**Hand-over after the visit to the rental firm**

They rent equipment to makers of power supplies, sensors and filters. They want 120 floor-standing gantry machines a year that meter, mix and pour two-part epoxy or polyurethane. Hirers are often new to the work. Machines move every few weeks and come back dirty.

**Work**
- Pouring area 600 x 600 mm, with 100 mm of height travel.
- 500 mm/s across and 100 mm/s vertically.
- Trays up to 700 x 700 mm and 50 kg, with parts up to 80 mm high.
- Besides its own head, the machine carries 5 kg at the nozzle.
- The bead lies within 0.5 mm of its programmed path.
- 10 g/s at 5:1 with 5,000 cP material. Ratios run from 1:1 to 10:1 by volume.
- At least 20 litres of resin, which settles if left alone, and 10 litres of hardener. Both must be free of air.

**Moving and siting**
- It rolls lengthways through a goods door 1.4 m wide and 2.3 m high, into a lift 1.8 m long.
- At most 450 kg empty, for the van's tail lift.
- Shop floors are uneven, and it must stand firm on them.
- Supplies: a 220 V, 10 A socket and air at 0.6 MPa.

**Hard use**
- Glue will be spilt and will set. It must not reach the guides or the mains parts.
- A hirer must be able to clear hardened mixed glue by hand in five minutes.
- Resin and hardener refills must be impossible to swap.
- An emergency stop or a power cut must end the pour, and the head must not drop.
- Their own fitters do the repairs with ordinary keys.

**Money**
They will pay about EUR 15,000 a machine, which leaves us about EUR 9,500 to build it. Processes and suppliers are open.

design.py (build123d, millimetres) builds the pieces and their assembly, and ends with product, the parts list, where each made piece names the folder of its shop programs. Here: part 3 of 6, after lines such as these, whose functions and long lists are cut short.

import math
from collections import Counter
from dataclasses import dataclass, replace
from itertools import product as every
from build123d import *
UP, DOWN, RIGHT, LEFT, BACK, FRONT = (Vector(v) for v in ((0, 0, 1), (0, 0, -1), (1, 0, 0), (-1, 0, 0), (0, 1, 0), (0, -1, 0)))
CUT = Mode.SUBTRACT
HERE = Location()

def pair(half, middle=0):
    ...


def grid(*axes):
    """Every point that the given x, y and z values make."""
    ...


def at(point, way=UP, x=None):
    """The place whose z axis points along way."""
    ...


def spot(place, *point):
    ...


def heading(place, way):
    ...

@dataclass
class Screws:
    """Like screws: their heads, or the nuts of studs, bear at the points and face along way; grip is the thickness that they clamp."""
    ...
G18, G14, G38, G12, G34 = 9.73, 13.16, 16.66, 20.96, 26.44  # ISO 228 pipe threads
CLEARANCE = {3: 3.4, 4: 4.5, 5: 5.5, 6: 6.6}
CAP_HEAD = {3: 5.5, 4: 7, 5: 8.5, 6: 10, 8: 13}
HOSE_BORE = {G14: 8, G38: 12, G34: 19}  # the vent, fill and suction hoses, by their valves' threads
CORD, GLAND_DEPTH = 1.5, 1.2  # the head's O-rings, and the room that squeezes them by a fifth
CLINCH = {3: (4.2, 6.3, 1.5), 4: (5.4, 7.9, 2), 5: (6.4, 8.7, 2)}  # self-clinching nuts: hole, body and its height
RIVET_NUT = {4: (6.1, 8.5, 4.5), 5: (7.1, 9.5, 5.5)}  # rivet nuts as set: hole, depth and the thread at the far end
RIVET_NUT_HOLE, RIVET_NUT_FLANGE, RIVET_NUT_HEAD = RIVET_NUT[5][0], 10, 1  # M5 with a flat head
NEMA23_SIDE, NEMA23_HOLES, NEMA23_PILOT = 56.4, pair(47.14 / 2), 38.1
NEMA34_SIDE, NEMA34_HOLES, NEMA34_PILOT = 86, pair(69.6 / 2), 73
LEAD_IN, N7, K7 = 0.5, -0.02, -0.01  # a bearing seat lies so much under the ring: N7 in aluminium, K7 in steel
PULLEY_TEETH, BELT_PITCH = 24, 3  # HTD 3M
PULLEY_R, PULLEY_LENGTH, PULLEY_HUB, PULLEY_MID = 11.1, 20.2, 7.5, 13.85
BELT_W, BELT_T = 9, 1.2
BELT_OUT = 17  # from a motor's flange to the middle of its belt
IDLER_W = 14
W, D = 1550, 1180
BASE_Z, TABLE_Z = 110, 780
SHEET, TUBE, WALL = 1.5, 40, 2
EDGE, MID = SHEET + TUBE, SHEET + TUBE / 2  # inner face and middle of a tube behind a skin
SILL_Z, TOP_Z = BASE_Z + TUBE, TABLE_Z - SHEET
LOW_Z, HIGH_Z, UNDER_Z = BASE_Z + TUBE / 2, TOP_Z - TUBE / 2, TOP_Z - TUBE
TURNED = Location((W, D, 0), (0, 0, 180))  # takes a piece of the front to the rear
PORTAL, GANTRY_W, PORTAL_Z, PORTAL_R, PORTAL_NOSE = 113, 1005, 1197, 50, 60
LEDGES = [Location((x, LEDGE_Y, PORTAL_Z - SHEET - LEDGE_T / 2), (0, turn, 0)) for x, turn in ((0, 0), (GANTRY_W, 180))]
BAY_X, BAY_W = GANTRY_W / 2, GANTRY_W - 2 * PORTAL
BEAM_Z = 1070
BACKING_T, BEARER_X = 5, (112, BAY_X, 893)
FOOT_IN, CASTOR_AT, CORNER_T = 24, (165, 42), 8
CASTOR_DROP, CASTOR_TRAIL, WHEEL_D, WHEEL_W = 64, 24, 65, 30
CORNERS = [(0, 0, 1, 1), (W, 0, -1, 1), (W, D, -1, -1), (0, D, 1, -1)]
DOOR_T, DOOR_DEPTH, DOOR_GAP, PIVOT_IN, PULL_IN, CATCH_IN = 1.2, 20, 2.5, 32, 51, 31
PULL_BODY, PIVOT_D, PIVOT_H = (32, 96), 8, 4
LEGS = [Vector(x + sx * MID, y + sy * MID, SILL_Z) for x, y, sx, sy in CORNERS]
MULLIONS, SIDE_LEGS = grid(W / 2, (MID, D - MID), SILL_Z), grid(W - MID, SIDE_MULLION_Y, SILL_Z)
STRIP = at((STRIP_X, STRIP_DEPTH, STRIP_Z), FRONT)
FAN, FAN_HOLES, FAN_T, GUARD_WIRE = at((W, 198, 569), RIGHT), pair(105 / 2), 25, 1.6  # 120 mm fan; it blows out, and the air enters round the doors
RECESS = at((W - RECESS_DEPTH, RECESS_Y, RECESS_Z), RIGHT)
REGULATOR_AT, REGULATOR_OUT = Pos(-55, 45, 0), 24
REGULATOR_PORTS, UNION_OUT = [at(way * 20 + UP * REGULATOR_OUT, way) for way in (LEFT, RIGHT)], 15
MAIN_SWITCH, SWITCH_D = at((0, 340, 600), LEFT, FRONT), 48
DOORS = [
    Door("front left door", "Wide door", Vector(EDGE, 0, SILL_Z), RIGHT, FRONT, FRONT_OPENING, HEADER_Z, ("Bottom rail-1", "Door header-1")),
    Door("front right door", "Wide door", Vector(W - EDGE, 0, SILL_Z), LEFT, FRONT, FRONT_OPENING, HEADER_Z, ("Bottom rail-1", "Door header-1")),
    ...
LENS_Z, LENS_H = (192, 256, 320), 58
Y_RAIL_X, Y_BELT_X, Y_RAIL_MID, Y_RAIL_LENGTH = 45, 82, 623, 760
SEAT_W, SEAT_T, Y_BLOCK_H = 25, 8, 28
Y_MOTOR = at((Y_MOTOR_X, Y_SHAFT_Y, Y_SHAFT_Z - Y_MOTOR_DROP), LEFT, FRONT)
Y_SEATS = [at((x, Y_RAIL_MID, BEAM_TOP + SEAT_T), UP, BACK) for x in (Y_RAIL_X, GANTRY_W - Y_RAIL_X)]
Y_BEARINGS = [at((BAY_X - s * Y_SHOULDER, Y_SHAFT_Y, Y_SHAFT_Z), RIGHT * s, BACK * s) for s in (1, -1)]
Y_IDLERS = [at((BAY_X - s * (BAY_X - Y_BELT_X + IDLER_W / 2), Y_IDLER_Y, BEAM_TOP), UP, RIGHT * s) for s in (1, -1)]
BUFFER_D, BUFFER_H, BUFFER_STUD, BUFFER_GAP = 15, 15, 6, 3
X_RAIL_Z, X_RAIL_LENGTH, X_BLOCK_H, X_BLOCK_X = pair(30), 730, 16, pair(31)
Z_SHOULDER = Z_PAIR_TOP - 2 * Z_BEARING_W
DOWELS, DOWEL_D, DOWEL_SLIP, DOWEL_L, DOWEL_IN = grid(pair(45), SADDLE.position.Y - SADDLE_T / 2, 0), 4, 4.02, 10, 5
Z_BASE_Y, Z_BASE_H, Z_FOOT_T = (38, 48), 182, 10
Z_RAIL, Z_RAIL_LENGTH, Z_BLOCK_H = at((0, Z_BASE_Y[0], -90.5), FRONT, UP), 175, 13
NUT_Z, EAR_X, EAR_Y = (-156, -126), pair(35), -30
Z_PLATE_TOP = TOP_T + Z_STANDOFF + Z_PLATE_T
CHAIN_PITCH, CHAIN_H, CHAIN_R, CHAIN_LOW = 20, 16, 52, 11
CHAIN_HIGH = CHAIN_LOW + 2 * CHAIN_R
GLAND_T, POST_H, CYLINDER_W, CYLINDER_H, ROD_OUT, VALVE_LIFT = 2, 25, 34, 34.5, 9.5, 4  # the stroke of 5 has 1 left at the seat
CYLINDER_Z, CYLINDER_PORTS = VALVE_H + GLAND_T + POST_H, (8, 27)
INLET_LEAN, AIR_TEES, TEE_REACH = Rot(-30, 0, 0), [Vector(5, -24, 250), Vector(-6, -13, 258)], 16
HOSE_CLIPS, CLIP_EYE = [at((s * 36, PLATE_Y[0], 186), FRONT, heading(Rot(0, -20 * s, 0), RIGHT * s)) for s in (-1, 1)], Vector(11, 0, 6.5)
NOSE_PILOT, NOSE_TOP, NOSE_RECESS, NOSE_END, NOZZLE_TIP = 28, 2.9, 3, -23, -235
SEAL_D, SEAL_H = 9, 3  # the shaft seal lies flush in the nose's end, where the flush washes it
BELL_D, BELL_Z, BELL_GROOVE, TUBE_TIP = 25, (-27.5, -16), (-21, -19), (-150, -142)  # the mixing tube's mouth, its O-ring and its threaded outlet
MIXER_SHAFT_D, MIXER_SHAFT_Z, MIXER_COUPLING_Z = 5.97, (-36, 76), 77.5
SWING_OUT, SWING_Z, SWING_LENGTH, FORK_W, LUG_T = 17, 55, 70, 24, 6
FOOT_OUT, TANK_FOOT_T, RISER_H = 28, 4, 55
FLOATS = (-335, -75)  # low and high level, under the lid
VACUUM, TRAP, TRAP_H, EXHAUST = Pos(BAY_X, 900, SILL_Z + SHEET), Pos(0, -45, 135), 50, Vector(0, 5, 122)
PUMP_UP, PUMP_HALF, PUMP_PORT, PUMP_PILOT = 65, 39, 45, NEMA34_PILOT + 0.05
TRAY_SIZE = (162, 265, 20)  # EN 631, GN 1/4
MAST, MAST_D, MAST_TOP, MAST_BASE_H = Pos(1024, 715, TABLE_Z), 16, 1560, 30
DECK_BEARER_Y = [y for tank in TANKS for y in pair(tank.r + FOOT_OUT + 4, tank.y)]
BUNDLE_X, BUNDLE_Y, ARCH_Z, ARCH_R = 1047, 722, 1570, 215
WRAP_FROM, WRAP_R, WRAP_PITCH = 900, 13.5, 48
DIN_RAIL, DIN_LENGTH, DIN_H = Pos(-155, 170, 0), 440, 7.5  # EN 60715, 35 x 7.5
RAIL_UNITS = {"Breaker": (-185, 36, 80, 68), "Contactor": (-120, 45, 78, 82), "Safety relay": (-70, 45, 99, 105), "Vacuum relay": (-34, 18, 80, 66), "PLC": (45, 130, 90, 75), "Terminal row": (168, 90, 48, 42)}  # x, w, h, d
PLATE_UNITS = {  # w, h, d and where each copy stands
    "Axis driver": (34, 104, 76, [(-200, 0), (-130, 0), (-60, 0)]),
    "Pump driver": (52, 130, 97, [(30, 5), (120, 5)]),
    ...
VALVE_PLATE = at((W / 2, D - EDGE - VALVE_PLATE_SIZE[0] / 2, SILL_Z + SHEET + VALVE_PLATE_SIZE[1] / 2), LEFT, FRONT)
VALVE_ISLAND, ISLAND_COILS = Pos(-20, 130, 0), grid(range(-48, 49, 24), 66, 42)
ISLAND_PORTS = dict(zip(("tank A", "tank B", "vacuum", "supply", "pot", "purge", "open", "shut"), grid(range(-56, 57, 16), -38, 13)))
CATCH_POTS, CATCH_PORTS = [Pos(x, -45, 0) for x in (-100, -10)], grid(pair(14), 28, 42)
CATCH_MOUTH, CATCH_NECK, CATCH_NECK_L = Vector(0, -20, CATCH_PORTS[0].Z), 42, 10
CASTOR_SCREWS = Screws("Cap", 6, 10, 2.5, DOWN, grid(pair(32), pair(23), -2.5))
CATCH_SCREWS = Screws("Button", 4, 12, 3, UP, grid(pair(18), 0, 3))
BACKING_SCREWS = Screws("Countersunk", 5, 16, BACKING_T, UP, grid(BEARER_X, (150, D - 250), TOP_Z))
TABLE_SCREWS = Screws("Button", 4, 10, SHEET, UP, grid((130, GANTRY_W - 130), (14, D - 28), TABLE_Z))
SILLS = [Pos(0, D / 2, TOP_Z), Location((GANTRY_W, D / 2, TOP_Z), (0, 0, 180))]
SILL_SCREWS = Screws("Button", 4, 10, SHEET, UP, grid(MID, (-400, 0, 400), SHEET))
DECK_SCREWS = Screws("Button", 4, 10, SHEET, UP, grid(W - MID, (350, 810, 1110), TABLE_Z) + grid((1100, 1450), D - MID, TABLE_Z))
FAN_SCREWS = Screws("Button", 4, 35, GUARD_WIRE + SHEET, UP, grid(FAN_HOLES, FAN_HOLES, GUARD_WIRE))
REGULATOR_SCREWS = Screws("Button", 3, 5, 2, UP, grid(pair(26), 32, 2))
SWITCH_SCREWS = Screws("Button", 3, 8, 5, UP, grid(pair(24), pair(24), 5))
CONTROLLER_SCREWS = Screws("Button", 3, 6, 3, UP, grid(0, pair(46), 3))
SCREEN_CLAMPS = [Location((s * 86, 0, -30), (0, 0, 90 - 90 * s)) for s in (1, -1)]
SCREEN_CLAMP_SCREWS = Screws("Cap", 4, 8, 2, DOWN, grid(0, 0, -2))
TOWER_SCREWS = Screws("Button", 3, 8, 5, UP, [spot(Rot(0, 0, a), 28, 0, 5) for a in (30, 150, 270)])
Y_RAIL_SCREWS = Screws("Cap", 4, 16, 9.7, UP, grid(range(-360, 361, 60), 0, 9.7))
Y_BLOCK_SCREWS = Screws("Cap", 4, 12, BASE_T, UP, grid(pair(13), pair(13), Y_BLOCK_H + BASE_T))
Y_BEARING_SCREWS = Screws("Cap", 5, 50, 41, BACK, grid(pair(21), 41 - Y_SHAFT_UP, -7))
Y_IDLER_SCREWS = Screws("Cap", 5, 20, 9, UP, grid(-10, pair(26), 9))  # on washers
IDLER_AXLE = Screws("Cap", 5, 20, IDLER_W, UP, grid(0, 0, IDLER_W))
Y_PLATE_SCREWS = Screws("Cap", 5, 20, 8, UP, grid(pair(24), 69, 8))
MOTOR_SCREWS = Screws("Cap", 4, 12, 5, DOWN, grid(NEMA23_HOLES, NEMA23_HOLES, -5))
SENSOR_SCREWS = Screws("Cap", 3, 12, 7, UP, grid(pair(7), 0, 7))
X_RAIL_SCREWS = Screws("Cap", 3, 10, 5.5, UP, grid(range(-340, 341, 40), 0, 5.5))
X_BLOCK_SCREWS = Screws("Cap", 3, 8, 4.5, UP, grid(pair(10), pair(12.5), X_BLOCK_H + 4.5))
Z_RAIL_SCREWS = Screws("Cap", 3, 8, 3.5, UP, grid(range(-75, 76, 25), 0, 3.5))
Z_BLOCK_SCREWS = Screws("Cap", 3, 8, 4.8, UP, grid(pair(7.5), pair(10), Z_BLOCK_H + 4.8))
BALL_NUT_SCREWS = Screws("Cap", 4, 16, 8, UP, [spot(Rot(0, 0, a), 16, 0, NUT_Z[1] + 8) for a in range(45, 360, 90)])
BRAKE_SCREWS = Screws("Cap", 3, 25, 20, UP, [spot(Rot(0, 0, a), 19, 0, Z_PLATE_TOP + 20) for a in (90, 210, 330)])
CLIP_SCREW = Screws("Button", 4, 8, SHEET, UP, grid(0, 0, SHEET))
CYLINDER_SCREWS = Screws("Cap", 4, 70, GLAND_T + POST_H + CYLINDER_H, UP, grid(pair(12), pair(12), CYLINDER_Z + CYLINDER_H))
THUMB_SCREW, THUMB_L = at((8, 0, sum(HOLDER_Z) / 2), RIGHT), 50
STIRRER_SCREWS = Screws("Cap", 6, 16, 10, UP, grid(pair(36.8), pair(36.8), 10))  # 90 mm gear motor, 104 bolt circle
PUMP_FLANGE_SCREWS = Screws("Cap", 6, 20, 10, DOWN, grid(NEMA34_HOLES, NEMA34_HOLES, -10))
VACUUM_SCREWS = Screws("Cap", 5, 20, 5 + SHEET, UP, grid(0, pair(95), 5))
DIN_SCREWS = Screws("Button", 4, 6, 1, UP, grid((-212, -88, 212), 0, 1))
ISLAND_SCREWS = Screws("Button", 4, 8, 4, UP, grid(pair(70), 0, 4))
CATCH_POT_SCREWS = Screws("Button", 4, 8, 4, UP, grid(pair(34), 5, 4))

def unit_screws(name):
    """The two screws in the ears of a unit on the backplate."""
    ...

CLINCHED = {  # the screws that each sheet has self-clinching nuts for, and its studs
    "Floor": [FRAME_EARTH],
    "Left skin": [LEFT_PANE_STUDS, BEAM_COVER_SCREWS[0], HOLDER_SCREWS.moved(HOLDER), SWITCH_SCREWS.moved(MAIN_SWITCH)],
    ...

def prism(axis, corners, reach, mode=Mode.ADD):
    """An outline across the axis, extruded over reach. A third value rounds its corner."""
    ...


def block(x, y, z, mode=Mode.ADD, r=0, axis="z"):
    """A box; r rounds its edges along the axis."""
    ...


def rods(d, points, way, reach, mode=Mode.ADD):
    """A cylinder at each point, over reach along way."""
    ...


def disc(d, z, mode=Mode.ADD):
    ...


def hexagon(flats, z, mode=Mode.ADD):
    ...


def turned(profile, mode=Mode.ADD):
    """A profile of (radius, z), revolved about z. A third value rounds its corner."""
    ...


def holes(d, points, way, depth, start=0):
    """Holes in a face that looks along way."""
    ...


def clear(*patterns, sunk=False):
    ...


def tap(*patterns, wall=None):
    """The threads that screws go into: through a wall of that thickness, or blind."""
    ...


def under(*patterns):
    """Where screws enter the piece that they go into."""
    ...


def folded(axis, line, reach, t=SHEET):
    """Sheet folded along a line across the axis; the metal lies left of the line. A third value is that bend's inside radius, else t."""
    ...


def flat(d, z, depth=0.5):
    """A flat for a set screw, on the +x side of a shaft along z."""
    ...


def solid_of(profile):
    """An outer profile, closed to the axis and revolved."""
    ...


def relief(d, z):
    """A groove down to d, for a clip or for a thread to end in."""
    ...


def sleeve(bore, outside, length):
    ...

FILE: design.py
def standoff(d, flats, length, stud):
    with BuildPart() as piece:
        hexagon(flats, (0, length))
        disc(d, (-stud, 0))
        disc(d, (length - 2 * d, length), CUT)
    return piece.part


def inner_ring(bore, outside, width):
    return sleeve(bore, bore + 0.32 * (outside - bore), width)


def outer_ring(bore, outside, width):
    with BuildPart() as piece:
        shield, race = (bore + 0.32 * (outside - bore)) / 2 + 0.05, (bore + 0.7 * (outside - bore)) / 2
        turned([(race, 0), (outside / 2, 0), (outside / 2, width), (race, width), (race, width - 0.3), (shield, width - 0.3), (shield, 0.3), (race, 0.3)])
    return piece.part


def lip_seal(bore, outside, width):
    with BuildPart() as piece:
        r, rim = bore / 2 - 0.5, outside / 2 + 0.2  # as moulded, before shaft and bore squeeze it
        turned([(r, 0), (r + 1, 0), (r + 1.6, width - 1.2), (rim - 1.2, width - 1.2), (rim - 1.2, 0), (rim, 0), (rim, width), (r + 0.4, width), (r, 1.5)])
    return piece.part


def make_mixer_seal():
    with BuildPart() as piece:
        r, rim = MIXER_SHAFT_D / 2, SEAL_D / 2 + 0.1  # as moulded; its spring's groove is filled, and leaves the resin no pocket
        turned([(r - 0.2, 0), (rim, 0), (rim, SEAL_H), (r + 0.1, SEAL_H), (r - 0.2, 1)])
    return piece.part


def o_ring(bore, cord=CORD):
    with BuildPart() as ring:
        Torus((bore + cord) / 2, cord / 2)
    return ring.part


def make_dowel():
    with BuildPart() as pin:
        r = DOWEL_D / 2
        solid_of([(r - 0.4, 0), (r, 0.4), (r, DOWEL_L - 0.4), (r - 0.4, DOWEL_L)])
    return pin.part


def flange_nut(d, flats, height, flange):
    with BuildPart() as piece:
        hexagon(flats, (0, height))
        disc(flange, (0, 1))
        disc(d, (0, height), CUT)
    return piece.part


def clinch_nut(d):
    hole, body, height = CLINCH[d]
    with BuildPart() as piece:
        turned([(d / 2, -0.9), (hole / 2, -0.9), (hole / 2, 0), (body / 2, 0), (body / 2, height), (d / 2, height)])
    return piece.part


def make_clinch_stud():  # its ribbed head, which the press sinks into the sheet, is left off
    with BuildPart() as stud:
        solid_of([(2, 0), (2, 11.5), (1.5, 12)])
    return stud.part


def rivet_nut(d, flush=True):  # the collar that setting folds out behind the wall is left off
    hole, depth, threaded = RIVET_NUT[d]
    r, neck, flange = hole / 2, d / 2 + 0.3, RIVET_NUT_FLANGE / 2
    head = [(r, -LEAD_IN), (r + LEAD_IN, 0), (neck, 0)] if flush else [(r, 0), (flange, 0), (flange, RIVET_NUT_HEAD), (neck, RIVET_NUT_HEAD)]
    with BuildPart() as piece:
        turned([(neck, threaded - depth), (d / 2, threaded - depth), (d / 2, -depth), (r - LEAD_IN, -depth), (r, 1 - depth), *head])
    return piece.part


def grommet(hole, wall):
    with BuildPart() as piece:
        r = hole / 2
        turned([(r - 1.5, -wall - 2), (r - 0.3, -wall - 2), (r + 0.6, -wall), (r, -wall), (r, 0), (r + 2, 0), (r + 2, 1.5), (r - 1.5, 1.5, 1)])
    return piece.part


def make_mast_cap():
    with BuildPart() as cap:
        turned([(0, 0), (MAST_D / 2 - 0.2, 0), (MAST_D / 2 - 0.2, -10), (MAST_D / 2 + 1, -10), (MAST_D / 2 + 1, 1.5, 2), (0, 1.5)])
    return cap.part


def make_levelling_foot():
    with BuildPart() as foot:
        turned([(0, 6), (39, 6), (39, 20, 6), (14, 26), (8, 26), (8, 135), (0, 135)])
        hexagon(22, (26, 38))
    return foot.part


def make_foot_pad():
    with BuildPart() as pad:
        disc(74, (0, 6))
    return pad.part


def make_castor_fork():  # the castors swivel and roll, but the machine stands on its feet and they are drawn fixed
    with BuildPart() as fork:
        block(80, 62, (-2.5, 0), r=6)
        turned([(0, -2.5), (26, -2.5), (28, -9), (26, -16), (0, -16)])
        prism("y", [(-22, -16), (24, -16), (CASTOR_TRAIL + 12, -CASTOR_DROP - 10, 9), (CASTOR_TRAIL - 10, -CASTOR_DROP - 10, 9)], WHEEL_W + 10)
        block(120, WHEEL_W + 4, (-19, -100), CUT)
        rods(8, [(CASTOR_TRAIL, 0, -CASTOR_DROP)], BACK, WHEEL_W + 20)
        clear(CASTOR_SCREWS)
    return fork.part


def make_castor_hub():
    side = [(r, WHEEL_W / 2 + out) for r, out in ((4.1, 1.5), (10, 1.5), (12, -4), (19, -4), (21, 0), (25, 0))]
    with BuildPart() as hub:
        turned([(r, -z) for r, z in side] + side[::-1])
    return hub.part


def make_castor_tyre():
    with BuildPart() as tyre:
        turned([(25, -WHEEL_W / 2), (WHEEL_D / 2, -WHEEL_W / 2, 5), (WHEEL_D / 2, WHEEL_W / 2, 5), (25, WHEEL_W / 2)])
    return tyre.part


def make_door_pull():
    w, h = PULL_BODY
    with BuildPart() as pull:
        block(w + 10, h + 10, (0, 2), r=3)
        for y in pair(h / 2 - 1):  # end caps
            block(w + 10, pair(6, y), (0, 3.5), r=3)
        block(w, h, (-13, 0))
        prism("y", [(-w / 2, -5), (w / 2, -5), (w / 2 + 0.7, -DOOR_T), (-w / 2 - 0.7, -DOOR_T)], 20)
        block(w - 2.4, h - 14, (-12, 2), CUT, r=3)
    return pull.part


def make_door_catch():
    with BuildPart() as catch:
        block(48, 16, (0, 3), r=3)
        block(24, 16, (0, 18))
        block(24, (DOOR_T - CATCH_IN, 0), (8, 18))
        clear(CATCH_SCREWS)
    return catch.part


BUTTON_BACK = -42


def make_button_body():
    with BuildPart() as body:
        turned([(0, BUTTON_BACK), (9, BUTTON_BACK), (9, -22), (11, -22), (11, 0), (14.5, 0), (14.5, 9, 1.5), (0, 9)])
    return body.part


def make_button_cap():
    with BuildPart() as cap:
        turned([(0, 9), (11, 9), (11, 12, 1), (0, 12)])
    return cap.part


def make_selector_knob():
    with BuildPart() as knob:
        disc(22, (9, 13))
        block(7, 22, (13, 25), r=2)
    return knob.part


def make_stop_mushroom():
    with BuildPart() as head:
        turned([(0, 9), (11, 9), (11, 17), (17, 19), (17, 29, 4), (0, 31)])
    return head.part


def make_fan():
    with BuildPart() as fan:
        block(120, 120, (-FAN_T - SHEET, -SHEET), r=6)
        disc(114, (-30, 0), CUT)
        block(116, 6, (-FAN_T - SHEET, -23))
        block(6, 116, (-FAN_T - SHEET, -23))
        disc(42, (-FAN_T - SHEET, -4))
        for angle in range(0, 360, 45):
            with Locations(Rot(0, 0, angle) * Pos(37, 0, -13) * Rot(30, 0, 0)):
                Box(36, 20, 1.2)
        holes(CLEARANCE[4], under(FAN_SCREWS), UP, FAN_T)
    return fan.part


def make_fan_guard():
    with BuildPart() as guard:
        with BuildSketch() as wires:
            for r in range(58, 9, -8):
                Circle(r)
                Circle(r - GUARD_WIRE, mode=CUT)
            for angle in (45, -45):
                Rectangle(2 * math.hypot(*FAN_HOLES), 2 * GUARD_WIRE, rotation=angle)
            with Locations(*grid(FAN_HOLES, FAN_HOLES, 0)):
                Circle(4.5)
        extrude(wires.sketch, GUARD_WIRE)
        clear(FAN_SCREWS)
    return guard.part


def make_regulator():
    with BuildPart() as regulator:
        block(64, (-20, 40), (0, 2))
        block(40, 40, (2, 44), r=4)
        rods(28, [(0, 0, REGULATOR_OUT)], BACK, (20, 48))
        disc(42, (44, 62))
        rods(5, [(0, 0, REGULATOR_OUT)], RIGHT, 40, CUT)
        for port in REGULATOR_PORTS:
            holes(G14, [port.position], heading(port, UP), 10)
        clear(REGULATOR_SCREWS)
    return regulator.part


def make_regulator_bowl():
    with BuildPart() as bowl:
        rods(32, [(0, 0, REGULATOR_OUT)], FRONT, (20, 78))
        rods(10, [(0, 0, REGULATOR_OUT)], FRONT, (78, 94))
    return bowl.part


def make_gauge_dial():
    with BuildPart() as dial:
        disc(37, (62, 63))
        with Locations((0, 0, 63)), PolarLocations(14, 11, -45, 297):
            Box(4, 0.6, 0.6, mode=CUT)
        block(1, (-3, 11), (63, 63.5))
    return dial.part


def make_cable_gland():
    with BuildPart() as gland:
        turned([(4.5, -8), (8, -8), (8, 0), (7.6, 5.5), (10.6, 5.5), (10.6, 22, 3), (4.5, 22)])
        hexagon(19, (0, 3.5))
        disc(9, (0, 4), CUT)
    return gland.part


def make_mains_plug():
    with BuildPart() as plug:
        prism("z", [(-8, -45), (8, -45), (19, -18, 8), (19, 0), (-19, 0), (-19, -18, 8)], (0, 20))
        for x, z in ((-8, 6), (8, 6), (0, 14)):
            block(pair(0.75, x), (0, 18), pair(3.2, z))
    return plug.part


def make_cable_tie():
    bundle = Vector(BUNDLE_X, BUNDLE_Y, TABLE_Z) - MAST.position
    with BuildPart() as tie:
        with BuildSketch(Plane.XY.rotated((0, 0, bundle.get_angle(RIGHT)))) as band:
            for t, mode in ((1, Mode.ADD), (0, CUT)):
                small, large = MAST_D / 2 + t, WRAP_R + 2 + t
                lean = (small - large) / bundle.length
                side = [(x + r * lean, r * math.sqrt(1 - lean ** 2)) for x, r in ((0, small), (bundle.length, large))]
                Circle(small, mode=mode)
                with Locations((bundle.length, 0)):
                    Circle(large, mode=mode)
                Polygon(*((x, -y) for x, y in side), *side[::-1], align=None, mode=mode)
        extrude(band.sketch, 3.6)
    return tie.part


def bulkhead(nose, tail, bore):
    with BuildPart() as union:
        turned([(0, -32), (tail / 2, -32), (tail / 2, -12), (11, -12), (11, 0), (nose / 2, 6), (nose / 2, 26), (0, 26)])
        hexagon(27, (0, 6))
        disc(bore, (-32, 26), CUT)  # the valve or sieve in it is left off
    return union.part


def make_air_union():
    with BuildPart() as union:
        disc(G14, (-8, UNION_OUT))
        hexagon(17, (0, 7))
        disc(6, (-8, UNION_OUT), CUT)
    return union.part


def make_main_switch():
    with BuildPart() as switch:
        block(64, 64, (0, 5), r=4)
        disc(SWITCH_D, (-70, 0))
        clear(SWITCH_SCREWS)
    return switch.part


def make_main_switch_knob():
    with BuildPart() as knob:
        disc(46, (5, 15))
        block(12, 52, (15, 32), r=4)
        rods(8, [(0, 15, 23)], RIGHT, 12, CUT)  # for a padlock
    return knob.part


def make_pendant():
    with BuildPart() as pendant:
        block((5, 45), 104, (SHEET, 200), r=10, axis="x")
        block((44, 45), 76, (135, 185), CUT)
        rods(12, grid(45, range(-36, 37, 18), range(62, 117, 18)), RIGHT, (0, 1))
    return pendant.part


def make_touchscreen():
    with BuildPart() as screen:
        block(200, 146, (0, 6), r=4)
        block(190, 136, (-30, 0))
        block(154, (-38, 49), (4, 6), CUT)
        tap(SCREEN_CLAMP_SCREWS.moved(*SCREEN_CLAMPS), wall=8)
    return screen.part


def make_screen_glass():
    with BuildPart() as glass:
        block(154, (-38, 49), (4, 5))
    return glass.part


def make_screen_clamp():
    with BuildPart() as clamp:
        prism("y", [(-6, -2), (15, -2), (15, 30 - SHEET), (12, 30 - SHEET), (12, 0), (-6, 0)], 24)
        clear(SCREEN_CLAMP_SCREWS)
    return clamp.part


def make_speed_controller():
    with BuildPart() as controller:
        block(60, 100, (0, 3), r=2)
        block(52, 80, (-85, 0))
        clear(CONTROLLER_SCREWS)
    return controller.part


def make_controller_knobs():
    with BuildPart() as knobs:
        rods(19, [(10, -4, 3)], UP, (0, 14))
        block(32, (18, 32), (3, 4))
        block((-10, 2), (-36, -18), (3, 7))
    return knobs.part


def make_panel_meter():
    with BuildPart() as meter:
        block(50, 50, (0, 9), r=2)
        block(38, (-4, 18), (8.5, 9), CUT)
        block(44.6, 44.6, (-55, 0))
        prism("y", [(-22.3, -6), (22.3, -6), (23, -SHEET), (-23, -SHEET)], 10)
        for x in pair(20.5):  # its two clips spring into these gaps
            block(pair(0.8, x), 46, (-25, 0), CUT)
    return meter.part


def make_signal_tower():
    with BuildPart() as tower:
        top = LENS_Z[-1] + LENS_H
        turned([(0, 0), (35, 0), (35, 5), (20, 5), (11, 18, 8), (11, 76), (25, 84, 5), (25, top + 12, 3), (0, top + 12)])
        rods(42, [(0, 0, 52)], (RIGHT + FRONT * 2).normalized(), 28)  # the foot's hinge
        rods(10, [(0, 0, 52)], (RIGHT + FRONT * 2).normalized(), 33)
        for z in LENS_Z:
            turned([(21, z), (26, z), (26, z + LENS_H), (21, z + LENS_H)], CUT)
        with Locations(*(Rot(0, 0, a) * Pos(25, 0, z) for a in (-90, -45) for z in range(156, 181, 6))):  # buzzer grille
            Box(5, 14, 2.5, mode=CUT)
        clear(TOWER_SCREWS)
    return tower.part


def make_lens():
    with BuildPart() as lens:
        disc(50, (0, LENS_H))
        relief(49, pair(0.5, LENS_H / 2))
        disc(42, (0, LENS_H), CUT)
    return lens.part


def rail_section(w, h, length, play=0, mode=Mode.ADD):
    half, waist = w / 2 + play, 0.37 * w + play
    side = [(half, -play), (half, 0.45 * h), (waist, 0.58 * h), (waist, 0.68 * h), (half, 0.8 * h), (half, h + play)]
    prism("x", side + [(-y, z) for y, z in side[::-1]], length, mode)


def profile_rail(w, h, length, screws, pitch):
    with BuildPart() as rail:
        rail_section(w, h, length)
        last = round(screws.points[-1].X)
        points = grid(range(-last, last + 1, pitch), 0, h)
        holes(CLEARANCE[screws.d], points, UP, h)
        holes(CAP_HEAD[screws.d] + 0.5, points, UP, h - screws.grip)
    return rail.part


def rail_block(rail, w, z, length, steel, screws):
    with BuildPart() as runner:
        block(steel, w, z)
        block(length, w - 1, (z[0], z[1] - 1))
        rail_section(*rail, length, 0.1, CUT)
        tap(screws, wall=screws.length - screws.grip + 0.7)
    return runner.part


def make_y_rail():
    return profile_rail(15, 15, Y_RAIL_LENGTH, Y_RAIL_SCREWS, 60)


def make_y_block():
    return rail_block((15, 15), 34, (4.3, Y_BLOCK_H), 61.4, 39.4, Y_BLOCK_SCREWS)


def make_x_rail():
    return profile_rail(15, 10, X_RAIL_LENGTH, X_RAIL_SCREWS, 40)


def make_x_block():
    return rail_block((15, 10), 32, (4, X_BLOCK_H), 42, 27, X_BLOCK_SCREWS)


def make_z_rail():
    return profile_rail(12, 8, Z_RAIL_LENGTH, Z_RAIL_SCREWS, 25)


def make_z_block():
    return rail_block((12, 8), 27, (3, Z_BLOCK_H), 34.7, 22, Z_BLOCK_SCREWS)


def motor_case(length, side=NEMA23_SIDE, pilot=NEMA23_PILOT, screws=MOTOR_SCREWS, shaft=8, hole=5):
    """The flange lies on z = 0, the body below, the plug at -y."""
    corner = screws.points[-1].X - CAP_HEAD[screws.d] / 2 - 1.3
    with BuildPart() as case:
        block(side, side, (-screws.grip, 0), r=4)
        block(side, 2 * corner, (-length, 0), r=2)
        block(2 * corner, side, (-length, 0), r=2)
        block(14, (-side / 2 - 6, 0), (3 - length, 15 - length))
        disc(pilot, (0, 1.6))
        disc(shaft + 0.1, (-12, 2), CUT)
        holes(hole, screws.points, screws.way, screws.grip)
    return case.part


def motor_shaft(d=8, length=21, depth=0.5):
    with BuildPart() as shaft:
        turned([(0, -11.8), (d / 2, -11.8), (d / 2, length - LEAD_IN), (d / 2 - LEAD_IN, length), (0, length)])
        flat(d, (max(4, length - 22), length), depth)
    return shaft.part


Y_MOTOR_L, X_MOTOR_L, Z_MOTOR_L, MIXER_MOTOR_L, PUMP_MOTOR_L = 100, 76, 56, 94, 118


def make_pump_motor():
    return motor_case(PUMP_MOTOR_L, NEMA34_SIDE, NEMA34_PILOT, PUMP_FLANGE_SCREWS, 14, 6.5)


def toothed(mid):
    """The teeth and flanges of a pulley."""
    disc(2 * PULLEY_R, pair(5.15, mid))
    rods(1.9, [spot(Rot(0, 0, 360 * k / PULLEY_TEETH), PULLEY_R - 0.3, 0, mid) for k in range(PULLEY_TEETH)], UP, 10.3, CUT)
    for z in pair(5.75, mid):
        disc(26, pair(0.6, z))


def pulley(bore):
    with BuildPart() as wheel:
        toothed(PULLEY_MID)
        disc(bore + 8, (0, PULLEY_HUB))
        disc(bore, (0, PULLEY_LENGTH), CUT)
        rods(4, [(0, 0, PULLEY_HUB / 2)], RIGHT, (0, bore), CUT)
    return wheel.part


def make_idler_wheel():
    with BuildPart() as wheel:
        toothed(IDLER_W / 2)
        disc(10.1, (0, IDLER_W), CUT)
    return wheel.part


def belt(centres):  # its teeth are left off
    with BuildPart() as band:
        with BuildSketch() as loop:
            with Locations((centres / 2, 0)):
                SlotCenterToCenter(centres, 2 * (PULLEY_R + BELT_T))
                SlotCenterToCenter(centres, 2 * PULLEY_R, mode=CUT)
        extrude(loop.sketch, BELT_W / 2, both=True)
    return band.part


def make_buffer():
    with BuildPart() as buffer:
        turned([(0, -BUFFER_STUD), (2, -BUFFER_STUD), (2, 0), (BUFFER_D / 2, 0), (BUFFER_D / 2, BUFFER_H, 2), (0, BUFFER_H)])
    return buffer.part


def make_z_pad():
    with BuildPart() as pad:
        disc(10, (-3, 0))
    return pad.part


def make_home_switch():
    with BuildPart() as switch:
        block(24, 10, (0, 11))
        disc(4, (10, 11), CUT)
        clear(SENSOR_SCREWS, sunk=True)
    return switch.part


def make_ball_screw():
    foot = -Z_BASE_H - Z_FOOT_T
    with BuildPart() as spindle:
        turned([(0, foot - 2), (4, foot - 2), (4, foot + 7.4), (6, foot + 7.4), (6, Z_SHOULDER), (5, Z_SHOULDER), (5, 24.5), (4, 24.5), (4, 62), (0, 62)])
        relief(6, (foot - 0.8, foot - 0.05))
        flat(8, (36, 62))
    return spindle.part


def make_ball_nut():
    with BuildPart() as piece:
        disc(40, (NUT_Z[1], NUT_Z[1] + BALL_NUT_SCREWS.grip))
        block(42, 30, 400, Mode.INTERSECT)
        disc(24, NUT_Z)
        disc(12.1, 400, CUT)
        clear(BALL_NUT_SCREWS)
    return piece.part


def make_brake():
    with BuildPart() as brake:
        disc(46, (0, 25))
        disc(29, (1.9, 6.1), CUT)
        disc(12, (0, 25), CUT)
        clear(BRAKE_SCREWS.moved(Pos(0, 0, -Z_PLATE_TOP)), sunk=True)
    return brake.part


def d_bore(d, z, depth, play=0):
    """A bore that fits a shaft with a flat."""
    disc(d + play, z, CUT)
    block((d / 2 - depth + play / 2, d / 2 + 0.2), 0.8 * d, z)


def make_brake_disc():
    with BuildPart() as rotor:
        disc(28, (2, 6))
        d_bore(8, (2, 6), 0.5, 0.05)
    return rotor.part


def chain_run(chain):  # a chain is drawn as its lying run and its loop, which travels with the towed end
    with BuildPart() as run:
        block((-chain.lying, 0), chain.width, (0, CHAIN_H + 2))
        block((-chain.lying, 0), chain.width - 6, (2, CHAIN_H + 2), CUT)
        with Locations(*grid(range(-CHAIN_PITCH, -chain.lying, -CHAIN_PITCH), 0, CHAIN_H + 2)):
            Box(3, chain.width, CHAIN_H + 4, mode=CUT)
        clear(chain.fixed.moved(chain.place.inverse()))
    return run.part


def chain_loop(chain):
    width, turn = chain.width - 7, 8
    links = [Pos(-x, 0, CHAIN_LOW) for x in range(CHAIN_PITCH // 2, chain.tail, CHAIN_PITCH)]
    links += [Pos(0, 0, CHAIN_LOW + CHAIN_R) * Rot(0, -180 * (k + 0.5) / turn, 0) * Pos(0, 0, -CHAIN_R) for k in range(turn)]
    links += [Pos(-x, 0, CHAIN_HIGH) for x in range(CHAIN_PITCH // 2, chain.upper, CHAIN_PITCH)]
    with BuildPart() as loop:
        low, high, reach = CHAIN_LOW - 5, CHAIN_HIGH + 5, CHAIN_R + 5
        folded("y", [(2 - chain.tail, low), (reach, low, CHAIN_R - 6), (reach, high, CHAIN_R - 6), (2 - chain.upper, high)], width - 1, 10)
        with Locations(*links):
            Box(CHAIN_PITCH - 3, width, CHAIN_H)
            Box(CHAIN_PITCH + 3, width - 5, CHAIN_H - 4, mode=CUT)
        bushes = under(chain.towed.moved(chain.place.inverse()))
        rods(6, bushes, DOWN, (0, 4))
        holes(3, bushes, UP, 4)
    return loop.part


@dataclass
class Coupling:
    outside: float
    length: float
    bores: tuple
    flats: tuple
    screw: float
    screw_z: float

    @property
    def set_screws(self):
        return Screws("Set", self.screw, self.screw, 0, RIGHT, [Vector(d / 2 - f + self.screw, 0, z) for d, f, z in zip(self.bores, self.flats, pair(self.screw_z))])


MIXER_COUPLING, PUMP_COUPLING, STIRRER_COUPLING = Coupling(19, 20, (6, 8), (0.5, 0.5), 4, 6), Coupling(40, 50, (14, 14), (1, 1), 6, 16), Coupling(28, 36, (15, 15), (1, 1), 6, 10)


def coupling(c):
    with BuildPart() as piece:
        disc(c.outside, c.length)
        turned([(c.outside / 2 - 1, -1), (c.outside, -1), (c.outside, 1), (c.outside / 2 - 1, 1)], CUT)
        for bore, end in zip(c.bores, pair(c.length / 2)):
            disc(bore, (0, end), CUT)
        rods(c.screw, grid(0, 0, pair(c.screw_z)), RIGHT, (0, c.outside), CUT)
    return piece.part


def make_valve_cylinder():
    with BuildPart() as cylinder:
        block(CYLINDER_W, CYLINDER_W, (0, CYLINDER_H), r=3)
        with Locations(*grid(pair(5), pair(CYLINDER_W / 2), CYLINDER_H / 2)):  # sensor grooves
            Box(3, 5, CYLINDER_H, mode=CUT)
        hexagon(13, (CYLINDER_H, CYLINDER_H + 6))  # stroke adjuster
        turned([(0, CYLINDER_H), (4, CYLINDER_H), (4, CYLINDER_H + 24), (6, CYLINDER_H + 24), (6, CYLINDER_H + 34, 2), (0, CYLINDER_H + 34)])
        disc(8.1, (0, 20), CUT)
        holes(5, grid(CYLINDER_W / 2, 0, CYLINDER_PORTS), RIGHT, 5)
        clear(CYLINDER_SCREWS.moved(Pos(0, 0, -CYLINDER_Z)))
    return cylinder.part


def make_cylinder_rod():
    with BuildPart() as rod:
        disc(8, (-ROD_OUT, 20 - VALVE_LIFT))
        disc(4, (-ROD_OUT, 8 - ROD_OUT), CUT)
        for x in pair(4):
            block(pair(1, x), 8, (-ROD_OUT, 3 - ROD_OUT), CUT)
    return rod.part


ELBOWS = {5: (4, 9, 8, 15), G18: (7, 13, 7, 22), G14: (6, 16, 14, 24), G38: (9, 19, 16, 28)}  # thread's length, body, height of the outlet, its reach

def elbow(thread):
    stub, body, high, reach = ELBOWS[thread]
    with BuildPart() as fitting:
        disc(thread, (-stub, 0))
        hexagon(body, (0, 3))
        block(body - 1, body - 1, (3, high + body / 2), r=2)
        rods(body - 2, [(0, 0, high)], RIGHT, (0, reach))
        rods(body, [(0, 0, high)], RIGHT, (reach - 7, reach))
        disc(0.55 * thread, (-stub, high + 0.3 * thread), CUT)
        rods(thread / 2, [(0, 0, high)], RIGHT, (0, reach), CUT)
    return fitting.part


def make_bleed_cock():
    with BuildPart() as cock:
        turned([(0, 0), (4, 0), (4, 22), (6.5, 22), (6.5, 40), (4, 42), (4, 46), (0, 46)])
        for z in (4, 15):
            hexagon(12, (z, z + 5))
        rods(6, [(0, 0, 31)], RIGHT, (0, 9))
    return cock.part


def make_bleed_cock_lever():
    with BuildPart() as lever:
        rods(12, [(0, 0, 31)], RIGHT, (9, 13))
        block((13, 19), 12, pair(2.5, 31), r=2, axis="x")
    return lever.part


def make_bleed_spout():
    with BuildPart() as spout:
        disc(11, (46, 60))
        rods(10, [(0, 0, 54)], LEFT, (0, 16))
        rods(4, [(0, 0, 54)], LEFT, (0, 16), CUT)
    return spout.part


def make_air_tee():
    with BuildPart() as tee:
        for d, mode in ((9, Mode.ADD), (4, CUT)):
            rods(d + 1, [(0, 0, 0)], RIGHT, 2 * TEE_REACH, mode)
            disc(d, (0, TEE_REACH), mode)
    return tee.part


def make_hose_clip():
    with BuildPart() as clip:
        block((-5, CLIP_EYE.X), 10, (0, SHEET))
        rods(2 * CLIP_EYE.Z, [CLIP_EYE], BACK, 10)
        rods(10, [CLIP_EYE], BACK, 10, CUT)
        clear(CLIP_SCREW)
    return clip.part


def make_thumb_screw():
    with BuildPart() as piece:
        solid_of([(1.5, 0), (2, 0.5), (2, THUMB_L), (5, THUMB_L), (5, THUMB_L + 5)])
    return piece.part


def make_mixing_tube():
    (shoulder, mouth), (tip, neck), bell = BELL_Z, TUBE_TIP, BELL_D / 2
    outside = [(bell + 1.5, mouth), (bell + 1.5, shoulder), (10.5, shoulder), (8, -32), (8, -136), (5, neck), (4, neck), (4, tip)]
    inside = [(2.5, tip), (2.5, -140), (4.5, -135), (6.5, -135), (6.5, -29), (bell, NOSE_END - 1), (bell, mouth - 1), (bell + LEAD_IN, mouth)]
    with BuildPart() as piece:
        turned(outside + inside)
    return piece.part


def make_mixing_element():
    with BuildPart() as element:
        turned([(0, -133), (2, -132), (2, -42), (4.2, -38), (4.2, -26), (0, -26)])
        with Locations(*(Pos(0, 0, z) * Rot(0, 0, 90 * k) * Rot(30, 0, 0) for k, z in enumerate(range(-50, -123, -12)))):
            Box(11.4, 1.2, 8)
        block(1.2, 11.4, (-134.7, -128))  # this blade runs on the ledge in the tube, and keeps the outlet open
        d_bore(6, (MIXER_SHAFT_Z[0], -26), 1, 0.1)  # it slides off the shaft with the tube
    return element.part


def make_nozzle():
    tip, neck = TUBE_TIP
    outside = [(5, neck), (5, tip - 3), (3, tip - 6), (3, NOZZLE_TIP + 10), (1.9, NOZZLE_TIP + 6), (1.9, NOZZLE_TIP)]
    inside = [(1.5, NOZZLE_TIP), (1.5, NOZZLE_TIP + 6), (2.5, NOZZLE_TIP + 10), (2.5, tip), (4, tip), (4, neck)]
    with BuildPart() as nozzle:
        turned(outside + inside)
    return nozzle.part


def make_swing_bolt():
    with BuildPart() as bolt:
        rods(18, [(0, 0, 0)], BACK, 11)
        disc(8, (0, SWING_LENGTH))
        rods(8, [(0, 0, 0)], BACK, 11, CUT)
    return bolt.part


def make_swing_pin():
    with BuildPart() as pin:
        r, groove = 3.97, FORK_W + 0.5
        solid_of([(6, -2), (6, 0), (r, 0), (r, groove + 2.5), (r - LEAD_IN, groove + 3)])
        relief(6, (groove, groove + 0.75))
    return pin.part


def make_e_clip():
    with BuildPart() as clip:
        disc(12, (0, 0.7))
        disc(6, (0, 0.7), CUT)
        block((0, 6), 5.3, (0, 0.7), CUT)
    return clip.part


def make_lid_nut():  # a smooth cone, with three grooves for its own key
    with BuildPart() as piece:
        turned([(0, 0), (10, 0), (10, 3), (8, 14), (0, 14)])
        rods(4, [spot(Rot(0, 0, a), 9, 0, 0) for a in (0, 120, 240)], UP, (3, 16), CUT)
        disc(8, (0, 16), CUT)
    return piece.part


VALVE_LENGTH = {G14: 60, G38: 90, G34: 100}


def ball_valve(thread):
    length, tail = VALVE_LENGTH[thread], HOSE_BORE[thread] / 2
    with BuildPart() as valve:
        turned([(0, -8), (thread / 2, -8), (thread / 2, 0), (0.6 * thread, 8), (0.85 * thread, 12), (0.85 * thread, 0.5 * length), (tail, 0.7 * length), (tail, length), (0, length)])
        for z in (0, 0.55 * length):
            hexagon(1.45 * thread, (z, z + 8))
        rods(10, [(0, 0, 0.33 * length)], RIGHT, (0, thread + 6))
        block((0, thread + 11), 6, pair(3, 0.33 * length))  # the lever's square, and its nut
        rods(10, [(0, 0, 0.33 * length)], RIGHT, (thread + 11, thread + 15))
        disc(0.55 * thread, (-8, length if thread > G14 else 12), CUT)  # the vent valve is shut
    return valve.part


def valve_lever(thread):
    x, z = (thread + 6, thread + 11), 0.33 * VALVE_LENGTH[thread]
    with BuildPart() as lever:
        if thread > G14:
            block(x, 17, (z - 8, z + 80), r=6, axis="x")
        else:
            block(x, (-8, 55), pair(8, z), r=6, axis="x")
        block(x, 6, pair(3, z), CUT)
    return lever.part


def make_riser():
    with BuildPart() as riser:
        turned([(4, -8), (G14 / 2, -8), (G14 / 2, 0), (9, 0), (9, 6), (6.5, 8), (6.5, RISER_H - 16), (9, RISER_H - 14), (9, RISER_H), (G14 / 2, RISER_H), (G14 / 2, RISER_H - 10), (4, RISER_H - 10)])
    return riser.part


def make_relief_valve():
    with BuildPart() as valve:
        disc(G14, (-8, 0))
        hexagon(19, (0, 8))
        block(28, 28, (8, 42), r=6)
        disc(12, (42, 56))
        disc(6, (-8, 20), CUT)
    return valve.part


def make_relief_knob():
    with BuildPart() as knob:
        rods(24, [(0, 0, 27)], LEFT, (14, 44))
    return knob.part


def make_float_switch():
    with BuildPart() as switch:
        solid_of([(4, -360), (4, 0), (G14 / 2, 0), (G14 / 2, 12)])
        for z in FLOATS:
            solid_of([(14, z - 15, 8), (14, z + 15, 8)])
        hexagon(19, (-6, 0))
    return switch.part


def make_filler_plug():
    with BuildPart() as plug:
        disc(G34, (-10, 0))
        hexagon(30, (0, 10))
    return plug.part


POT_AIR, PURGE_AIR, FLUSH_OUTLET, FLUSH_COILS = Vector(0, 40, 25), Vector(20, 14, 20), Vector(20, -14, 20), grid(0, pair(14), 66)


def collets(points, way, bore=6):
    """Push-in ports, their mouths at the points."""
    rods(bore + 5, points, way, (-10, 0))
    holes(bore, points, way, 8)


def make_pot_regulator():
    with BuildPart() as regulator:
        disc(G14, (-8, 0))
        hexagon(19, (0, 8))
        block(30, 30, (8, 42), r=4)
        disc(22, (42, 66))
        rods(27, [(0, 0, POT_AIR.Z)], RIGHT, (15, 29))  # gauge
        rods(18, [(0, 0, POT_AIR.Z)], BACK, (15, 32))  # shut-off sleeve
        collets([POT_AIR], BACK)
        disc(6, (-8, 20), CUT)
    return regulator.part


def make_flush_valve():
    with BuildPart() as valve:
        disc(G14, (-8, 0))
        hexagon(19, (0, 8))
        block(24, 54, (8, 32), r=2)
        rods(22, FLUSH_COILS, DOWN, (0, 34))
        collets([PURGE_AIR], RIGHT)
        collets([FLUSH_OUTLET], RIGHT, 4)
        disc(6, (-8, 20), CUT)
    return valve.part


def make_catch_pot():
    with BuildPart() as head:
        block(80, 40, (0, 4), r=3)
        block(54, 40, (4, 70), r=4)
        disc(40, (70, 88))  # gauge
        collets(CATCH_PORTS, BACK)
        holes(CATCH_NECK, [CATCH_MOUTH], FRONT, CATCH_NECK_L + 2)
        clear(CATCH_POT_SCREWS)
    return head.part


def make_catch_pot_bowl():
    with BuildPart() as bowl:
        rods(70, [CATCH_MOUTH], FRONT, (0, 115))
        rods(CATCH_NECK, [CATCH_MOUTH], BACK, (0, CATCH_NECK_L))
        rods(64, [CATCH_MOUTH], FRONT, (3, 112), CUT)
        rods(CATCH_NECK - 8, [CATCH_MOUTH], BACK, (-3, CATCH_NECK_L), CUT)
    return bowl.part


STIRRER_BOX = Vector(0, 58, 165)


def make_stirrer_motor():
    with BuildPart() as motor:
        block(90, 90, (0, 10), r=6)
        block(90, 60, (0, 70), r=4)
        block(60, 90, (0, 70), r=4)
        turned([(0, 10), (44, 10), (44, 158), (46.5, 158), (46.5, 203, 6), (0, 203)])
        block(40, (40, 66), (STIRRER_BOX.Z, 198), r=3)
        with Locations((0, 0, 203)), PolarLocations(27, 12):
            Box(20, 4, 3, mode=CUT)
        disc(15.1, (0, 12), CUT)
        clear(STIRRER_SCREWS)
    return motor.part


PUMP_INLET, PUMP_OUTLET, PUMP_GAUGE = at((35, 0, -PUMP_PORT), RIGHT), at((0, 28, -PUMP_PORT), BACK, RIGHT), at((0, -28, -PUMP_PORT), FRONT)
PUMP_PORTS, PRESSURE_SWITCH_L = ((PUMP_INLET, G12), (PUMP_OUTLET, G38), (PUMP_GAUGE, G14)), 60


def gear_pump(gears):
    """Front plate, centre plate that is thicker for wider gears, and rear plate."""
    with BuildPart() as pump:
        block(NEMA34_SIDE, NEMA34_SIDE, (-10, 0), r=4)
        disc(NEMA34_PILOT, (0, 3))
        rear = -PUMP_PORT - gears / 2
        block(69, 55, (rear - 18, 0), r=8)
        for z in ((rear - 18, rear - 0.5), (rear, -24.5), (-24, 0)):
            block(70, 56, z, r=8)
        rods(10, grid((-25, 0, 25), pair(19), rear - 18), DOWN, (0, 6))
        disc(14.1, (-12, 3), CUT)
        for port, size in PUMP_PORTS:
            holes(size, [port.position], heading(port, UP), 11)
            holes(9, [port.position], heading(port, UP), 38)
        clear(PUMP_FLANGE_SCREWS)
    return pump.part


def make_hose_barb():
    with BuildPart() as barb:
        solid_of([(G12 / 2, -9), (G12 / 2, 0), (HOSE_BORE[G34] / 2, 7), (HOSE_BORE[G34] / 2, 40)])
        hexagon(27, (0, 7))
        hexagon(30, (9, 21))  # union nut
        disc(15, (-9, 40), CUT)
    return barb.part


def make_pressure_switch():
    with BuildPart() as switch:
        solid_of([(G14 / 2, -9), (G14 / 2, 0), (11, 0), (11, 45), (6, 48), (6, PRESSURE_SWITCH_L)])
        hexagon(24, (0, 12))
    return switch.part


def make_drip_tray():
    w, h, depth = TRAY_SIZE
    with BuildPart() as tray:
        block(w - 20, h - 20, (0, depth), r=15)
        block(w, h, (depth - 0.8, depth), r=20)
        block(w - 21.6, h - 21.6, (0.8, depth), CUT, r=14.2)
    return tray.part


def make_vacuum_pump():
    with BuildPart() as pump:
        block(70, 210, (0, 5), r=8)
        block(50, 100, (5, 20))
        rods(90, [(0, 0, 58)], BACK, 160)
        block(64, (-75, -15), (80, 135), r=6)
        rods(HOSE_BORE[G14], [EXHAUST], FRONT, (0, 20))
        clear(VACUUM_SCREWS)
    return pump.part


def make_vacuum_trap():
    with BuildPart() as trap:
        turned([(3, 0), (22, 0), (22, TRAP_H, 6), (3, TRAP_H), (3, TRAP_H - 3), (19, TRAP_H - 3, 3), (19, 3), (3, 3)])
    return trap.part


def make_din_rail():
    with BuildPart() as rail:
        side = [(13.5, 0), (13.5, DIN_H - 1), (17.5, DIN_H - 1), (17.5, DIN_H), (12.5, DIN_H), (12.5, 1)]
        prism("x", side + [(-y, z) for y, z in side[::-1]], DIN_LENGTH)
        clear(DIN_SCREWS)
    return rail.part


LEDGE = 0.7  # a unit's terminals lie at this share of its depth


def unit_case(w, h, d):
    """A case with a row of terminals along its top and its bottom."""
    block(w, h, (0, LEDGE * d))
    block(w, h - 28, (0, d), r=2)


def rail_unit(name):
    _, w, h, d = RAIL_UNITS[name]
    with BuildPart() as unit:
        unit_case(w, h, d)
        block(0.6 * w, 10, (d, d + 4))
        for s in (1, -1):  # the catches round the rail's lips
            prism("x", [(s * y, z) for y, z in ((17.6, 0), (17.6, -1), (16.9, -1), (17.8, -4), (19, -4), (19, 0))], w)
        block(w, (-17.6, -16.4), (0, 16), CUT)
        block(w, (-20.2, -19), (0, 16), CUT)
    return unit.part


def plate_unit(name):
    w, h, d, _ = PLATE_UNITS[name]
    with BuildPart() as unit:
        unit_case(w, h, d)
        block(w, h + 24, (0, 4), r=2)
        with Locations(*grid(range(10 - w // 2, w // 2 - 8, max(7, w // 10)), 0, d)):  # cooling slots
            Box(3, h - 44, 4, mode=CUT)
        clear(unit_screws(name))
    return unit.part


def make_valve_island():
    ports = list(ISLAND_PORTS.values())
    with BuildPart() as island:
        block(154, 40, (0, 4))
        block(128, 60, (0, 26))
        for coil in ISLAND_COILS:
            block(pair(9, coil.X), (-32, 32), (26, 54))
            block(pair(10, coil.X), (32, coil.Y), (28, 56), r=2)
        rods(16, [(ISLAND_COILS[0].X, 0, 54)], UP, (0, 30))  # the regulator of the tanks' air
        collets(ports[:-2], FRONT)
        collets(ports[-2:], FRONT, 4)
        clear(ISLAND_SCREWS)
    return island.part


def make_earth_lug():
    with BuildPart() as lug:
        disc(9, (0, 1))
        block(5, (0, 22), (0, 1))
        block(5, (12, 22), (0, 5))
        disc(4.3, (0, 1), CUT)
    return lug.part


# ==== Order of assembly: each step places its copies and gives them to a body

PLACES, BODIES, JOINS, ORDER, STOCK_PARTS = {}, {"frame": []}, [], [], {}
STANDARD = {"Cap": "ISO4762", "Button": "ISO7380", "Countersunk": "ISO10642", "Set": "ISO4026"}


class Bench:
    """A list of steps, with the place that its pieces are measured from and the body that they belong to."""

    def __init__(self, place=HERE, body="frame", steps=ORDER):
        self.place, self.body, self.steps, self.last = place, body, steps, ()

    def on(self, place=HERE, body=None):
        return Bench(self.place * place, body or self.body, self.steps)

    def aside(self, place=HERE, body=None):
        return Bench(self.place * place, body or self.body, [])

    def step(self, way, travel):
        self.steps.append({"put": [], "from": heading(self.place, way), "travel": travel})

    def put(self, piece, *places, way=UP, travel=60, body=None):
        self.step(way, travel)
        return self.also(piece, *(places or [HERE]), body=body)

    def also(self, piece, *places, body=None):
        """More copies in the same step; at the same places, if none is given."""
        self.last, names = places or self.last, []
        for place in self.last:
            PLACES.setdefault(piece, []).append(self.place * (place if isinstance(place, Location) else Pos(place)))
            names.append(f"{piece}-{len(PLACES[piece])}")
        BODIES.setdefault(body or self.body, []).extend(names)
        self.steps[-1]["put"].extend(names)
        return names

    def by_way_of(self, *moves):
        """The last step's way goes on outward by these straight moves."""
        last = self.steps.pop()
        self.steps.append({"put": last["put"], "path": [last["from"] * last["travel"], *(heading(self.place, move) for move in moves)]})

    def wind(self, piece, *places, how="wound"):
        names = self.put(piece, *places)
        self.steps[-1] = {"put": names, "in_place": how}
        return names

    def screw(self, screws, *places, body=None):
        s = screws.moved(*places) if places else screws
        piece = f"{s.kind} screw M{s.d}x{s.length}"
        STOCK_PARTS[piece] = {"bought": f"{STANDARD[s.kind]} M{s.d}x{s.length}"}
        return self.put(piece, *(at(p, s.way) for p in s.points), way=s.way, travel=s.length + (12 if s.kind == "Set" else 2), body=body)

    def mount(self, group, name, way=UP, travel=100):
        self.steps.append({"group": name, "steps": group.steps})
        self.step(way, travel)
        self.steps[-1]["put"].append("@" + name)


def join(how, copies, *others):
    """Joins each copy to its partner in each list, or to all of a list of another length."""
    for partners in others:
        JOINS.extend([a, b, how] for a, b in (zip(copies, partners) if len(copies) == len(partners) else every(copies, partners)))
    return copies


def fit_bearing(bench, size, place, way, body, travel=30):
    outer = bench.put(f"Bearing {size} outer ring", place, way=way, travel=travel)
    return outer, bench.also(f"Bearing {size} inner ring", body=body)


def fit_pulley(bench, piece, place, bore, way=UP, travel=40):
    names = bench.put(piece, place, way=way, travel=travel)
    bench.screw(Screws("Set", 4, 4, 0, RIGHT, grid(bore / 2 + 3.5, 0, PULLEY_HUB / 2)), place)
    return names


def fit_belt_motor(bench, axis, place, screws=MOTOR_SCREWS, travel=30):
    """A stepper gets its pulley on the bench, and the pulley passes through the pilot bore."""
    motor, rotor = bench.aside(place), f"{axis} motor"
    motor.put(f"{axis} motor")
    motor.also(f"{axis} motor shaft", body=rotor)
    fit_pulley(motor.on(body=rotor), "Motor pulley", Pos(0, 0, BELT_OUT - PULLEY_MID), 8)
    bench.on(place).mount(motor, f"{axis} motor with pulley", DOWN, travel)
    bench.screw(screws, place)


def fit_idler(bench, body, axle=IDLER_AXLE):
    bench.put("Idler core", travel=20)
    bench.also("Idler wheel", body=body)
    bench.screw(axle)


def fit_grommet(bench, hole, wall, host, *points, way=UP):
    piece = f"Grommet {hole}" + f"x{wall:.0f}" * (wall > SHEET)
    STOCK_PARTS[piece] = {"bought": f"snap-in sleeve grommet for a hole of {hole}, wall {wall:g}", "material": "rubber", "finish": "black rubber"}
    join("snap", bench.put(piece, *(at(p, way) for p in points), way=way, travel=wall + 4), [host + "-1"])


def fit_sheet(bench, piece, place=HERE, way=UP, travel=60, kind="Clinch"):
    """A sheet gets its nuts and studs on the press, before it is welded or coated."""
    press = bench.aside(place)
    sheet = press.put(piece)
    for s in CLINCHED[piece]:
        name, points_to = (f"{kind} stud", s.way) if s.kind == "Stud" else (f"{kind} nut M{s.d}", -s.way)
        join("press", press.put(name, *(at(p - s.way * SHEET, points_to) for p in under(s)), way=-s.way, travel=20), sheet)
    bench.mount(press, f"{piece.lower()} from the press", way, travel)
    return sheet


def set_nuts(bench, screws, hosts):
    join("crimp", bench.put(f"Flush rivet nut M{screws.d}", *(at(p, screws.way) for p in under(screws)), way=screws.way, travel=20), hosts)


def fit_earth(bench, stud):
    bench.put("Earth lug", at(under(stud)[0], stud.way), way=stud.way, travel=15)
    bench.put("Serrated nut M4", at(stud.points[0], stud.way), way=stud.way, travel=15)


def fit_button(bench, name, grip):  # buttons, knobs and valve levers move within their units, and are drawn fixed
    bench.put(f"{name} body")
    bench.also(f"{name} head")
    bench.put("Ring nut M22", DOWN * (grip + 4), way=DOWN, travel=45)


def fit_gland(bench, travel=60):
    bench.put("Cable gland")
    bench.put("Gland nut", DOWN * (SHEET + 4), way=DOWN, travel=travel)


def weld_cabinet(shop):  # the beads are left off
    """MIG welded in a jig, and the rail seats milled; then the skins are stitched on, dressed and powder-coated with the frame."""
    bottom = shop.put("Bottom rail")
    cross = shop.put("Cross rail", *(at((x, EDGE, LOW_Z), BACK) for x in (MID, (MID + BAY_X) / 2)))
    cross += shop.also("Floor rail", *grid(BEARER_X[1:], 0, 0)) + shop.also("Pump rail", HERE) + shop.also("Side bottom rail", HERE)
    bottom += shop.put("Bottom rail", TURNED, way=BACK)
    join("weld", cross, bottom)
    plates = shop.put("Corner plate", *(at((x, y, BASE_Z - CORNER_T / 2), UP * (sx * sy), RIGHT * sx) for x, y, sx, sy in CORNERS), way=DOWN)
    legs = shop.put("Leg", *LEGS)
    mullions = shop.also("Mullion", *MULLIONS)
    side_legs = join("weld", shop.also("Leg", *(at(p, UP, BACK) for p in SIDE_LEGS)), cross[-1:])
    floor = join("weld", fit_sheet(shop, "Floor", travel=700), cross + bottom)  # stitched from below
    join("weld", fit_sheet(shop, "Valve plate", VALVE_PLATE, travel=500), floor + mullions[1:])
    headers = join("weld", shop.put("Door header", HERE, TURNED, travel=150), mullions)
    top = shop.put("Front top rail") + shop.also("Rear top rail")
    for k in (0, 1):
        join("weld", legs[2 * k:2 * k + 2], [bottom[k]], [top[k]], [headers[k]])
        join("weld", plates[2 * k:2 * k + 2] + [mullions[k]], [bottom[k]])
    uprights = join("weld", shop.put("Upright", *grid(BEARER_X[::2], 0, 0)), floor)
    rails = shop.put("Sill rail", *SILLS) + shop.also("Side top rail", HERE)
    bearers = shop.also("Table bearer", *grid(BEARER_X, 0, 0))
    join("weld", rails + bearers, top)
    join("weld", uprights, bearers[::2])
    join("weld", side_legs, rails[2:])
    join("weld", shop.put("Deck bearer", *grid(0, DECK_BEARER_Y, 0)), rails[1:])
    posts = shop.put("Portal post", *grid((PORTAL / 2, GANTRY_W - PORTAL / 2), (MID, D - MID), TOP_Z))
    beams = shop.put("Left beam") + shop.also("Right beam")
    join("weld", posts, top * 2, sorted(beams * 2))
    rear_beam = join("weld", shop.put("Rear beam", at((PORTAL - SHEET, D - MID, BEAM_Z + TUBE / 2), RIGHT)), beams)
    join("weld", shop.put("Rail seat", *Y_SEATS), beams)
    front = shop.aside()
    skin = front.put("Front skin")
    join("weld", fit_sheet(front, "Strip pan", STRIP * Pos(0, 0, -SHEET), BACK), skin)
    join("weld", front.put("Cover ledge", *LEDGES, way=DOWN), skin)
    shop.mount(front, "front skin", FRONT)
    join("weld", skin, [bottom[0], top[0], *legs[:2], *posts[::2]])
    inner = shop.put("Inner skin", RIGHT * (PORTAL - SHEET), way=RIGHT) + shop.put("Inner skin", RIGHT * (GANTRY_W - PORTAL), way=LEFT)
    join("weld", inner, beams, posts[::2])
    join("weld", fit_sheet(shop, "Left skin", way=LEFT), [cross[0], rails[0], beams[0]])
    join("weld", fit_sheet(shop, "Portal skin", way=RIGHT), [beams[1], *posts[2:]])
    right = shop.aside()
    skin = right.put("Right skin")
    join("weld", fit_sheet(right, "Air recess", RECESS * Pos(0, 0, -SHEET), LEFT), skin)
    shop.mount(right, "right skin", RIGHT)
    join("weld", skin, [cross[-1], rails[2], *side_legs])
    join("weld", fit_sheet(shop, "Rear skin", way=BACK), [bottom[1], top[1], *rear_beam])


def set_rivet_nuts(shop):
    """They go into the frame when it has been coated."""
    set_nuts(shop, TABLE_SCREWS, ["Front top rail-1", "Rear top rail-1"] * 2)
    set_nuts(shop, DECK_SCREWS, ["Side top rail-1"] * 3 + ["Rear top rail-1"] * 2)
    set_nuts(shop, BACKING_SCREWS, [f"Table bearer-{k // 2 + 1}" for k in range(6)])
    for k, beam in enumerate(("Left beam-1", "Right beam-1")):
        set_nuts(shop, SILL_SCREWS.moved(SILLS[k]), [f"Sill rail-{k + 1}"])
        set_nuts(shop, Y_BEARING_SCREWS.moved(Y_BEARINGS[k]), [beam])
        set_nuts(shop, Y_IDLER_SCREWS.moved(Y_IDLERS[k]), [beam])
    set_nuts(shop, Y_PLATE_SCREWS.moved(Y_MOTOR), ["Right beam-1"])
    for door in DOORS:
        set_nuts(shop, CATCH_SCREWS.moved(door.catch), door.rails[:1])
